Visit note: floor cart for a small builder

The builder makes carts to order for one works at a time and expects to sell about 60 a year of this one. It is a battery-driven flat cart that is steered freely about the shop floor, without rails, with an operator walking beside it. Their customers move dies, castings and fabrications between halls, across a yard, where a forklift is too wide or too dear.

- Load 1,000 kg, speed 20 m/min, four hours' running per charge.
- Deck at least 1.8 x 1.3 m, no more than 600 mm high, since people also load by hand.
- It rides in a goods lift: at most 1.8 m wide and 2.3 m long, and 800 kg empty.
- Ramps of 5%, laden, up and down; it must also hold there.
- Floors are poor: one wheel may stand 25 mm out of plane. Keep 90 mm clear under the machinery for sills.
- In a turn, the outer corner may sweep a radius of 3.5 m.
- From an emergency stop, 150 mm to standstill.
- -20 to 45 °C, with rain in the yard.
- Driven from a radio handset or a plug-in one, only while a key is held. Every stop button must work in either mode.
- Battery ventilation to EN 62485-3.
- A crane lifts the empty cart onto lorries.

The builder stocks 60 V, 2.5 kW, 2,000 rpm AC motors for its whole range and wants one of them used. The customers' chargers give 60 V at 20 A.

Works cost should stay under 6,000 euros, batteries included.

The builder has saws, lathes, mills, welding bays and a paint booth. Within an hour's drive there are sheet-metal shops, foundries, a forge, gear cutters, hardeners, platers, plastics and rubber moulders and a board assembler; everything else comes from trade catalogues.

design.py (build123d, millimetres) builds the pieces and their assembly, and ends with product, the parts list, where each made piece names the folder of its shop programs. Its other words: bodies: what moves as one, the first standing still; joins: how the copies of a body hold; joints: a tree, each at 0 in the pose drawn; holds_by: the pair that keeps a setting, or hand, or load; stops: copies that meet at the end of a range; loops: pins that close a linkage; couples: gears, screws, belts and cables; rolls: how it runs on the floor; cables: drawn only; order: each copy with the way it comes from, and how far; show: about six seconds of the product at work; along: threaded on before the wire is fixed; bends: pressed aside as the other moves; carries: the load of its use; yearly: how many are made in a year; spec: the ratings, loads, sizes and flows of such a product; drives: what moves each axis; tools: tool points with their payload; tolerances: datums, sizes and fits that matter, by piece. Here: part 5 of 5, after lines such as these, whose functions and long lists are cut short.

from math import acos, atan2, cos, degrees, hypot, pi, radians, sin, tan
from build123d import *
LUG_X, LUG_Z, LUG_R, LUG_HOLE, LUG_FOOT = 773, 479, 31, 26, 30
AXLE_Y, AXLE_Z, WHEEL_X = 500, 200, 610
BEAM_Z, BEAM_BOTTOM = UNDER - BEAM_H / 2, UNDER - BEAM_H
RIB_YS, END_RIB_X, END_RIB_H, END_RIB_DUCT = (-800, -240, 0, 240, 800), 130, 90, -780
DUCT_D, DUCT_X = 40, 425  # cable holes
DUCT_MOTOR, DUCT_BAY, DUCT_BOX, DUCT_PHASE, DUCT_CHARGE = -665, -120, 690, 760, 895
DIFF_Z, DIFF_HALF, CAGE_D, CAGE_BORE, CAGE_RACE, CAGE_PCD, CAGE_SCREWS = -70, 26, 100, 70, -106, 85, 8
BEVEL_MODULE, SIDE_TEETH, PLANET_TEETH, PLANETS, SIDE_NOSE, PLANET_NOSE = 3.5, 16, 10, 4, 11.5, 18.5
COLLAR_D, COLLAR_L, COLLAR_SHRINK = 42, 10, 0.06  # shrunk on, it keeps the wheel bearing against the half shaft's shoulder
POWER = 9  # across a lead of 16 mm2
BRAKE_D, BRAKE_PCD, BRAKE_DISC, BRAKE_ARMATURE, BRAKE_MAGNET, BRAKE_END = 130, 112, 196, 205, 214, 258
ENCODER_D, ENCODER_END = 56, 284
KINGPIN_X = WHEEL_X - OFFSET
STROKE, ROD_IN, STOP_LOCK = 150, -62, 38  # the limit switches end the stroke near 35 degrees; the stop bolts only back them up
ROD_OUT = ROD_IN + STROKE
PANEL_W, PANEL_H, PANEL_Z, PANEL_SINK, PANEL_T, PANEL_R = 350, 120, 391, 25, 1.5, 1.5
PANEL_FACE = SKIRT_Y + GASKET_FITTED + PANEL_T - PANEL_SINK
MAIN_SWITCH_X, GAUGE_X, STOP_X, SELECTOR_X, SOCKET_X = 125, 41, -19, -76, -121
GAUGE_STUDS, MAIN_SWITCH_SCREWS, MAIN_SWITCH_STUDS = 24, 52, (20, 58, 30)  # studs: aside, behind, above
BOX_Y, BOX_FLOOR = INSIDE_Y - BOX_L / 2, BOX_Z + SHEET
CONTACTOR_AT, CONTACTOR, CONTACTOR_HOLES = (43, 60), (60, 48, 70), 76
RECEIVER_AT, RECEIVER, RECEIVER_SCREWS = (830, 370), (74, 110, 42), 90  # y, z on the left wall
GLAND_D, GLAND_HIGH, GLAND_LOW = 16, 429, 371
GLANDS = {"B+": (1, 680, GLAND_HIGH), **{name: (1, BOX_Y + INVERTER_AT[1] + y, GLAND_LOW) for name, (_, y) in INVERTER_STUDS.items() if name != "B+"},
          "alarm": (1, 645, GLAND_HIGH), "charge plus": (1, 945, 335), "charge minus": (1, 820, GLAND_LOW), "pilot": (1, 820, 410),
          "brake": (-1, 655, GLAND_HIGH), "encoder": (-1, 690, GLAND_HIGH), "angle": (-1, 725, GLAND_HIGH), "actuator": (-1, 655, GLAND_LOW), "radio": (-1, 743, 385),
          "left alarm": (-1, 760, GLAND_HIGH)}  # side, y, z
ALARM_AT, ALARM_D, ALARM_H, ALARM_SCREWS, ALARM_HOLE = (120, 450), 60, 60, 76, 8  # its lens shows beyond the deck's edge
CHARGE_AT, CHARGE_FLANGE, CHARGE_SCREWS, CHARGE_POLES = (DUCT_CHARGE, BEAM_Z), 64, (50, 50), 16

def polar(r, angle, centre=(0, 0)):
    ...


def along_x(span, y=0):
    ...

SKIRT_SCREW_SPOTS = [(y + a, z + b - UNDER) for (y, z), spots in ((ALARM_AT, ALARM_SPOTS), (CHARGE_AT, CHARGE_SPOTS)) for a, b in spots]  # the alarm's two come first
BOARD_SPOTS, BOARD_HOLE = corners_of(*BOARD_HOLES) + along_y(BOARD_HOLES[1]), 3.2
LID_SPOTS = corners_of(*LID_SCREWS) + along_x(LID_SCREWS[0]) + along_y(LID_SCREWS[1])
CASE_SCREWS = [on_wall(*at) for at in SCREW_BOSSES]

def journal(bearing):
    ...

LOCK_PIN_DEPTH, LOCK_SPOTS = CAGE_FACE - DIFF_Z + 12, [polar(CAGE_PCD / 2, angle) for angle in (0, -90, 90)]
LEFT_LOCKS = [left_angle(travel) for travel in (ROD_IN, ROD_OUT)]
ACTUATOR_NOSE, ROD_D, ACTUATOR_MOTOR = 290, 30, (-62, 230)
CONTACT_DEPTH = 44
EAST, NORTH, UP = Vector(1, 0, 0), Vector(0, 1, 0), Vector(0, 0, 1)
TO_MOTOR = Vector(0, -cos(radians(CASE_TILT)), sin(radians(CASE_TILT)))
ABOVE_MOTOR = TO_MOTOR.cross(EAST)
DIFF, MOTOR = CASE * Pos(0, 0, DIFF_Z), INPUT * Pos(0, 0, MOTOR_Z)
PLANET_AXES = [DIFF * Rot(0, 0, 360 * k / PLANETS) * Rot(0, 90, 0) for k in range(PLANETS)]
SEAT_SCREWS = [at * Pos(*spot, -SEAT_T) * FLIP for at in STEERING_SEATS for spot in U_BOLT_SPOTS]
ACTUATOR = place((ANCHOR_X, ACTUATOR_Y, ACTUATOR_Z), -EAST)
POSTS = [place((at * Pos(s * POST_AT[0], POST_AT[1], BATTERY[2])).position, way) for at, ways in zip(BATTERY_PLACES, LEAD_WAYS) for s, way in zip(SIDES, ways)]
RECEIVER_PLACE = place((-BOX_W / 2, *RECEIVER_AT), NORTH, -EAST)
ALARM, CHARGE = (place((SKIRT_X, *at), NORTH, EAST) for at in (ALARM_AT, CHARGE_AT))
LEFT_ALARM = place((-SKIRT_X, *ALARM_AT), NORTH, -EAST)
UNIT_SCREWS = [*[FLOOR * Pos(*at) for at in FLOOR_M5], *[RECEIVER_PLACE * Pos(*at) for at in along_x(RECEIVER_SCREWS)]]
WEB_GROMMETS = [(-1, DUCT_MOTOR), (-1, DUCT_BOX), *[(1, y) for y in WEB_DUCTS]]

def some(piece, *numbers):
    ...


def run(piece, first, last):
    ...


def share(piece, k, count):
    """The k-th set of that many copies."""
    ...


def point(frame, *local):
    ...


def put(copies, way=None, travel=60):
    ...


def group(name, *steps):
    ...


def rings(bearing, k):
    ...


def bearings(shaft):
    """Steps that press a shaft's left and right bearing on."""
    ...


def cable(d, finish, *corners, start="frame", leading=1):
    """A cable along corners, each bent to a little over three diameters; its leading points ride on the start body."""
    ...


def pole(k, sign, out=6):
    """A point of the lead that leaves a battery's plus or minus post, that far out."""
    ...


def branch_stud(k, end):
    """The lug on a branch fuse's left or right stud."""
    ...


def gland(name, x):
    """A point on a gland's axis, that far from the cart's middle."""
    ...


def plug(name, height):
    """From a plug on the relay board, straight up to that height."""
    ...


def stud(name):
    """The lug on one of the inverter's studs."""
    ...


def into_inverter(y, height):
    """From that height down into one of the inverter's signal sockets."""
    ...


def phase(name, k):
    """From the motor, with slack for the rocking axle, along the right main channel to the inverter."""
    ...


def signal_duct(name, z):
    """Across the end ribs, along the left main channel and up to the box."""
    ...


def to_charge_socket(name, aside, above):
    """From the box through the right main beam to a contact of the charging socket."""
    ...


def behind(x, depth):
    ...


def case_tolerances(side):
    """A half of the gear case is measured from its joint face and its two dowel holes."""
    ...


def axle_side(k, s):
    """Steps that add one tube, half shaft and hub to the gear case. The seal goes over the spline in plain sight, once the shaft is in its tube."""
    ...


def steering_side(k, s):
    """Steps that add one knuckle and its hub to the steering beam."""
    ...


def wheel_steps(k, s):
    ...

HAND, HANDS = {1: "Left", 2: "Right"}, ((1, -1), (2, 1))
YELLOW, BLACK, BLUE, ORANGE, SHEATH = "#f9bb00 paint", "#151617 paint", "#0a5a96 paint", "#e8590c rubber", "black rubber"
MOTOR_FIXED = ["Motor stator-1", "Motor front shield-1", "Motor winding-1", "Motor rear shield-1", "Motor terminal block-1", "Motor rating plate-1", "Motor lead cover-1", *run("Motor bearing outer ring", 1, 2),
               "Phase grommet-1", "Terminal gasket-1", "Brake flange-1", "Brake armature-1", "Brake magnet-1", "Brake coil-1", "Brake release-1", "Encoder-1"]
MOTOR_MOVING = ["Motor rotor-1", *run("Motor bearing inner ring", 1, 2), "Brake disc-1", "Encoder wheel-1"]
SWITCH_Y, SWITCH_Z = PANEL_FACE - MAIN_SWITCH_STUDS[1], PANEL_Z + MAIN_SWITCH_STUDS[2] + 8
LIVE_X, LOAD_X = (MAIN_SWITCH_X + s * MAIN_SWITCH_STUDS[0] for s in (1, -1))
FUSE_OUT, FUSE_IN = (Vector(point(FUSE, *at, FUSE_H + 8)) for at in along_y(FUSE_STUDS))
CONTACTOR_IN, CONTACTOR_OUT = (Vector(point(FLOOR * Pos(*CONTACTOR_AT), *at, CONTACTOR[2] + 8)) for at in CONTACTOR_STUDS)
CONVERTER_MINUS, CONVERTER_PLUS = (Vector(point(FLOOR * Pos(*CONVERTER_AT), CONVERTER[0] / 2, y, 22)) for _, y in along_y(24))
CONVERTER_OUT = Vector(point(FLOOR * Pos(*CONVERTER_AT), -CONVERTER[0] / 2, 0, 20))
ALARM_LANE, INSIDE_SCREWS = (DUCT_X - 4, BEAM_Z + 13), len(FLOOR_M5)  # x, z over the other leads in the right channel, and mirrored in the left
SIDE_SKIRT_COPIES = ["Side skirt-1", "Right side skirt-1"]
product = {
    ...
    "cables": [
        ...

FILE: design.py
        cable(POWER, ORANGE, FUSE_OUT + 5 * EAST, FUSE_OUT + 60 * EAST, (350, DUCT_BAY, BEAM_Z + 5), (DUCT_X - 4, DUCT_BAY, BEAM_Z + 5), (DUCT_X - 4, DUCT_BOX, BEAM_Z + 5), (330, DUCT_BOX, BEAM_Z + 5),
              gland("B+", 260), gland("B+", LIVE_X), (LIVE_X, SWITCH_Y - 5, SWITCH_Z)),
        cable(POWER, ORANGE, (LOAD_X - 5, SWITCH_Y, SWITCH_Z), (CONTACTOR_IN.X, SWITCH_Y, SWITCH_Z), CONTACTOR_IN + 5 * NORTH),
        cable(POWER, ORANGE, CONTACTOR_OUT - 5 * NORTH, CONTACTOR_OUT - 32 * NORTH, stud("B+") + 5 * NORTH),
        cable(POWER, SHEATH, pole(0, -1), (pole(0, -1).X, DUCT_BAY, BEAM_Z - 5), (DUCT_X - 4, DUCT_BAY, BEAM_Z - 5), (DUCT_X - 4, DUCT_BOX, BEAM_Z - 5), (350, DUCT_BOX, BEAM_Z - 5),
              gland("B-", 260), stud("B-") + 5 * EAST),
        *(phase(name, k) for k, name in enumerate("UVW")),
        cable(5.5, ORANGE, (LIVE_X + 5, SWITCH_Y, SWITCH_Z), (186, SWITCH_Y, SWITCH_Z), branch_stud(0, 1) + 36 * EAST, branch_stud(0, 1) + 5 * EAST),
        cable(5.5, ORANGE, branch_stud(0, -1) + 5 * NORTH, gland("charge plus", branch_stud(0, -1).X), *to_charge_socket("charge plus", CHARGE_POLES / 2, 0)),
        cable(5.5, SHEATH, stud("B-") - 5 * EAST, gland("B-", 86), gland("charge minus", 86), *to_charge_socket("charge minus", -CHARGE_POLES / 2, 0)),
        cable(4, ORANGE, (LOAD_X, SWITCH_Y - 5, SWITCH_Z), (LOAD_X, branch_stud(1, -1).Y, SWITCH_Z), branch_stud(1, -1) - 20 * EAST, branch_stud(1, -1) - 5 * EAST),
        cable(4, ORANGE, branch_stud(1, 1) - 5 * NORTH, (branch_stud(1, 1).X, CONVERTER_PLUS.Y, CONVERTER_PLUS.Z), CONVERTER_PLUS),
        cable(4, SHEATH, CONVERTER_MINUS, CONVERTER_MINUS + 28 * EAST, (8, CONVERTER_MINUS.Y, GLAND_LOW), (8, 655, GLAND_LOW), stud("B-") - 25 * NORTH, stud("B-") - 5 * NORTH),
        cable(3, ORANGE, branch_stud(1, 1) + 6 * UP, branch_stud(1, 1) + 70 * UP, *into_inverter(770, 400)),
        *(cable(3, finish, behind(GAUGE_X + x, 55), behind(GAUGE_X + x, depth), (GAUGE_X + x, PANEL_FACE - depth, end.Z + 10), (end.X + lane, PANEL_FACE - depth, end.Z + 10), end + (lane, 0, 10), end + 10 * UP)
          for finish, (x, _), depth, lane, end in zip((ORANGE, SHEATH), along_x(GAUGE_STUDS), (68, 75), (12, 20), (CONVERTER_PLUS, CONVERTER_MINUS))),
        cable(7, SHEATH, *plug("J1", 374), CONVERTER_OUT + (-26, 0, 46), CONVERTER_OUT - 26 * EAST, CONVERTER_OUT),
        cable(4, SHEATH, *plug("J2", PANEL_Z), behind(STOP_X, 80), behind(STOP_X, CONTACT_DEPTH)),
        cable(4, SHEATH, *plug("J3", GLANDS["pilot"][2]), gland("pilot", 70), *to_charge_socket("pilot", 0, 9)),
        cable(5, SHEATH, *plug("J4", PANEL_Z), behind(SELECTOR_X, 80), behind(SELECTOR_X, CONTACT_DEPTH)),
        cable(7, SHEATH, *plug("J5", GLANDS["radio"][2]), gland("radio", 290), point(RECEIVER_PLACE, 0, -15, 80), point(RECEIVER_PLACE, 0, -15, RECEIVER[2])),
        cable(7, SHEATH, *plug("J6", PANEL_Z), behind(SOCKET_X, 70), behind(SOCKET_X, 18)),
        cable(4, SHEATH, *plug("J7", 360), (-5, 700, 360), (-5, CONTACTOR_IN.Y, 360), (CONTACTOR_AT[0] - CONTACTOR[0] / 2, CONTACTOR_IN.Y, 360)),
        cable(5, SHEATH, point(MOTOR, *polar(BRAKE_D / 2, -22), 235), point(MOTOR, *polar(105, -22), 235), (252, -812, 150), (193, -810, 225), (180, -808, 335), (180, END_RIB_DUCT, BEAM_Z - 4),
              *signal_duct("brake", BEAM_Z - 4), *plug("J8", GLAND_HIGH)[::-1], start="drive axle", leading=3),
        cable(4, SHEATH, *plug("J9", GLAND_HIGH), gland("alarm", -40), gland("alarm", 260), (330, DUCT_BOX, ALARM_LANE[1]), (ALARM_LANE[0], DUCT_BOX, ALARM_LANE[1]),
              (ALARM_LANE[0], RIB_YS[3] - 30, ALARM_LANE[1]), (ALARM_LANE[0], ALARM_AT[0], ALARM_LANE[1] + 12), point(ALARM, 0, 0, -60), point(ALARM)),
        cable(4, SHEATH, *plug("J12", GLAND_HIGH), gland("left alarm", 170), gland("left alarm", 260), (-330, DUCT_BOX, ALARM_LANE[1]), (-ALARM_LANE[0], DUCT_BOX, ALARM_LANE[1]),
              (-ALARM_LANE[0], RIB_YS[3] - 30, ALARM_LANE[1]), (-ALARM_LANE[0], ALARM_AT[0], ALARM_LANE[1] + 12), point(LEFT_ALARM, 0, 0, -60), point(LEFT_ALARM)),
        cable(7, SHEATH, point(ACTUATOR, ACTUATOR_MOTOR[1], ACTUATOR_MOTOR[0], 0), point(ACTUATOR, ACTUATOR_MOTOR[1] + 50, ACTUATOR_MOTOR[0], 0), (-380, 740, 274), gland("actuator", 290),
              *plug("J10", GLAND_LOW)[::-1], start="actuator", leading=3),
        cable(6, SHEATH, *plug("J11", 395), *into_inverter(672, 395)),
        cable(6, SHEATH, point(MOTOR, 0, -ENCODER_D / 2, ENCODER_END - 13), point(MOTOR, 0, -115, ENCODER_END - 13), (326, END_RIB_DUCT, 370), (240, END_RIB_DUCT, BEAM_Z + 4),
              *signal_duct("encoder", BEAM_Z + 4), *into_inverter(*GLANDS["encoder"][1:]), start="drive axle", leading=3),
        cable(5, SHEATH, (12.7 - KINGPIN_X, AXLE_Y + 12.7, 273), (-440, 570, 273), (-350, 610, 300), (-350, GLANDS["angle"][1], 400), gland("angle", 280), *into_inverter(*GLANDS["angle"][1:])),
    ],
    "order": [
        # The frame is welded on the upturned deck; the pivot bracket is welded and reamed in line first. Each weldment is painted before anything is fitted to it.
        # Stencilled on the paint: the load's line for wet ramps, at mid-length on either side of the large hatch, and on both hatches the warning to set small heavy feet on bearers.
        put("Deck-1"), put(run("Cross beam", 1, 5), -UP, 120), put(run("Main beam", 1, 2), -UP, 120), put(run("End rib", 1, 2), -NORTH, 80), put(run("Ledge", 1, 4), -UP, 120),
        *(put(share("Rib", k, 5) + share("Lifting lug", k, 2), s * EAST, 380) for k, s in HANDS),
        put(SIDE_SKIRT_COPIES, -UP, 220), put("Drive end skirt-1", -NORTH), put("Panel end skirt-1", NORTH),
        group("pivot bracket", put("Pivot hanger-1"), *(put(f"Axle guide-{k}", s * EAST) for k, s in HANDS), put("Pivot hanger-2", NORTH)),
        put("@pivot bracket", -UP, 220), put(run("Buffer plate", 1, 2) + run("Steering seat", 1, 2), -UP, 160),
        group("tray", put("Battery tray-1"), put(run("Clamp tab", 1, 6), UP), *(put(f"Tray end-{k}", s * EAST) for k, s in HANDS)), put("@tray", -UP, 260),
        group("box", group("box top", put("Box top-1"), put(run("Lid post", 1, len(LID_SPOTS)), -UP)),
              put("Electrical box-1"), put(run("Standoff", 1, len(BOARD_SPOTS)), -UP), put("Box end-1", -NORTH), put("@box top", UP)),
        put("@box", -UP, 220), put(run("Pad dowel", 3, 4), -UP),
        *(put(f"Web grommet-{k + 1}", -s * EAST, 30) for k, (s, _) in enumerate(WEB_GROMMETS)),
        put(run("Rib grommet", 1, 6) + run("Lug grommet", 1, 4), NORTH, 40), put(run("Rib grommet", 7, 8), EAST, 30),
        *(step for k, (side, y, _) in enumerate(GLANDS.values(), 1) for step in (
            put(f"Cable gland-{k}", side * EAST, 80), {"put": [f"Gland nut-{k}"], "path": [list(-60 * side * EAST), list((BOX_Y - y) * NORTH)]})),
        put("Radio receiver-1", -EAST), put(run("Unit screw", INSIDE_SCREWS + 1, len(UNIT_SCREWS)), -EAST, 30), put(run("Unit nut", INSIDE_SCREWS + 1, len(UNIT_SCREWS)), EAST, 20),
        put("Alarm-1", EAST), put(["Charge socket-1", "Charge socket lid-1"], EAST), put(run("Skirt screw", 1, len(SKIRT_SCREW_SPOTS)), EAST),
        put("Alarm-2", -EAST), put(some("Skirt screw", 7, 8), -EAST),
        put(["Inverter-1", "Contactor-1", "Converter-1", "Charging fuse-1", "Control fuse-1", "Relay board-1"], UP, 220),
        put(run("Unit screw", 1, INSIDE_SCREWS) + run("Board screw", 1, len(BOARD_SPOTS)), UP, 30), put(run("Unit nut", 1, INSIDE_SCREWS), -UP, 20),
        group("drive axle",
              # Every wheel and bearing is pressed onto its shaft at the bench, with the anvil right behind it.
              group("input", put("Input shaft-1"), *bearings("Input")),
              group("first", put("First layshaft-1"), put("Gear key-1", TO_MOTOR), put("First gear-1", -EAST), *bearings("First")),
              group("second", put("Second layshaft-1"), put("Gear key-2", TO_MOTOR), put("Second gear-1", EAST), *bearings("Second")),
              group("differential", put("Differential cage-1"), put(rings("Differential", 1), -EAST), put("Side gear washer-1", EAST, 80), put("Side gear-1", EAST, 80),
                    put(run("Planet washer", 1, PLANETS), EAST, 80), put(run("Planet gear", 1, PLANETS), EAST, 80), put("Spider-1", EAST, 80), put("Cross pin-1", TO_MOTOR, 110),
                    *(put(f"Short pin-{k}", Plane(at).z_dir) for k, at in enumerate(PLANET_AXES[1::2], 1)), put(run("Cross pin lock", 1, len(LOCK_SPOTS)), EAST),
                    put("Side gear-2", EAST), put("Side gear washer-2", EAST),
                    group("final gear", put("Final gear-1"), put(rings("Differential", 2), EAST)), put("@final gear", EAST), put(run("Cage screw", 1, CAGE_SCREWS), EAST)),
              group("left half", put("Left gear case-1"), put(["Case dowel-1", "Diamond pin-1"], EAST)),
              # The wheels overlap their neighbours' bearings, so the shafts are meshed from the side, standing in a nest; both halves then slide over the outer rings.
              put("@differential"), *(put(f"@{shaft}", TO_MOTOR) for shaft in ("second", "first", "input")), put("@left half", -EAST, 140),
              put("Right gear case-1", EAST, 110), put(run("Case screw", 1, len(CASE_SCREWS)), -EAST, 80), put("Plug washer-1", -EAST), put("Breather-1", -EAST),
              put(run("Plug washer", 2, 4), EAST), put(run("Oil plug", 1, 3), EAST),
              group("motor flange", put("Motor flange-1"), put("Input seal-1", -EAST)), put("@motor flange", EAST), put(run("Motor flange screw with thread lock", 1, 4), EAST), put("Input key-1", TO_MOTOR, 20),
              group("motor", put(MOTOR_FIXED + MOTOR_MOVING), put(run("Motor tie bolt", 1, 4), EAST, 200), put(run("Brake screw", 1, 3), EAST, 90)), put("@motor", EAST), put(run("Motor screw", 1, 3), -EAST, 35),
              put("Motor terminal cover-1", ABOVE_MOTOR, 30), put(run("Terminal cover screw", 1, 4), ABOVE_MOTOR, 30),
              *(step for k, s in HANDS for step in axle_side(k, s)),
              group("rocker", put("Rocker-1"), put("Pivot sleeve-1", NORTH, 100), *(put(f"Axle post-{k}", s * EAST) for k, s in HANDS), put(run("Axle seat", 1, 2), -UP),
                    *(put(f"Pivot bush-{k}", s * NORTH) for k, s in HANDS), *(put([f"Buffer foot-{k}", f"Buffer-{k}"], UP) for k in (1, 2))),
              put("@rocker", UP), put(run("U-bolt", 1, 4), -UP, 130), put(run("U-bolt nut", 1, 8), UP, 30)),
        put("@drive axle", -UP, 200), put("Pivot pin-1", -NORTH, 200), {"put": ["Keeper plate-1"], "path": [list(10 * UP), list(-80 * NORTH)]}, put(run("Keeper screw", 1, 2), -NORTH, 30),
        put("Grease nipple-5", NORTH, 20),
        group("steering axle", put("Steering beam-1"), *(put(f"Yoke-{k}", s * EAST) for k, s in HANDS), put(run("Axle post", 3, 4), UP), put(run("Axle seat", 3, 4), UP),
              put("Actuator bracket-1", NORTH), put(some("Kingpin bush", 1, 3), UP), put(some("Kingpin bush", 2, 4), -UP), put(run("Grease nipple", 1, 4), NORTH, 20),
              *(step for k in (1, 2) for step in (group(f"stop {k}", put(f"Stop bolt-{k}"), put(f"Stop nut-{k}", NORTH)), put(f"@stop {k}", -NORTH))),
              *(step for k, s in HANDS for step in steering_side(k, s)),
              put(["Steering potentiometer-1", "Potentiometer shaft-1"], UP), put("Kingpin cap-2", UP), put(some("Kingpin cap", 1, 3), -UP),
              put(some("Kingpin cap screw", 1, 2, 5, 6), UP), put(some("Kingpin cap screw", 3, 4, 7, 8), -UP),
              group("tie rod", put("Tie rod-1"), *(step for k, s in HANDS for step in (put(f"Tie rod nut-{k}", s * EAST), put([f"Rod end-{k}", f"Rod end ball-{k}"], s * EAST)))),
              put(run("Rod end washer", 1, 2), UP), put("@tie rod", UP), put(run("Rod end bolt", 1, 2), UP, 80), put(run("Rod end nut", 1, 2), -UP),
              put(["Steering actuator-1", "Actuator rod-1"], UP, 100), put(run("Actuator pin", 1, 2), UP)),
        put("@steering axle", -UP, 200), put(run("Seat washer", 1, len(SEAT_SCREWS)), -UP, 30), put(run("Seat screw", 1, len(SEAT_SCREWS)), -UP, 50),
        group("panel", put("Panel pan-1"), *(put(f"Pan end-{k}", s * EAST) for k, s in HANDS), put("Panel bezel-1", NORTH), put("Panel gasket-1", -NORTH),
              put(["Main switch-1", "Main switch plunger-1"], -NORTH), put(run("Switch screw", 1, 2), NORTH),
              put(["Main switch knob-1", "Charge gauge-1", "Emergency stop button-1", "Selector-1", "Pendant socket-1"], NORTH, 80), put(["Gauge nut-1", *run("Contact block", 1, 2), "Socket nut-1"], -NORTH)),
        put("@panel", NORTH, 120), put(run("Panel screw", 1, 6), NORTH),
        *(step for k in range(1, 5) for step in wheel_steps(k, (-1) ** k)),
        put("Battery mat-1", UP, 300), put("Battery packing-1", UP, 300), put(run("Battery", 1, 5), UP, 300),
        *(step for k in (1, 2, 3) for step in (group(f"clamp {k}", put(f"Battery clamp-{k}"), put(f"Clamp foam-{k}", -UP)), put(f"@clamp {k}", UP, 80))),
        put(run("Clamp screw", 1, 6), UP, 90), put(["Main fuse-1", "Fuse cover-1"], UP, 80), put(run("Fuse screw", 1, 2), UP), put(run("Terminal boot", 1, len(POSTS)), UP, 70),
        put("Lid seal-1", UP), put("Box lid-1", UP), put(run("Lid screw", 1, len(LID_SPOTS)), UP),
        *(step for k, size, stiffener in ((1, "Large", "Hatch stiffener"), (2, "Small", "Small hatch stiffener")) for step in (
            group(f"{size} hatch", put(f"{size} hatch-1"), put(run(stiffener, 1, 2) + share("Hatch guide", k, 2), -UP), put(f"Eye bolt-{k}", UP), put(f"Eye nut-{k}", -UP)), put(f"@{size} hatch", UP))),
    ],
    "tolerances": {**{f"{HAND[k]} gear case": case_tolerances(s) for k, s in HANDS},
                   "Bearing collar": {"general": "ISO 2768-mK", "features": [{"at": [0, 0, COLLAR_L / 2], "d": journal(6206) - COLLAR_SHRINK, "size": "H7", "ra": 1.6}]}},
    "show": [{"move": {"travel": 200}, "seconds": 2}, {"move": {"steer": ROD_OUT}, "seconds": 1}, {"move": {"steer": ROD_IN}, "seconds": 1.5},
             {"move": {"steer": 0}, "seconds": 0.7}, {"move": {"travel": 0}, "seconds": 2}],
    "spec": {"grams": 680_000,
             "size": [2 * (LUG_X + LUG_R), None, None], "volts": 60, "watts": 2500, "run_hours": 4, "celsius": [-20, 45],
             "work": [{"drive": "steer", "by": "motor", "out": "left kingpin", "travel": LEFT_LOCKS[1] - LEFT_LOCKS[0], "newtons": 300_000, "rated": 6000}]},
}
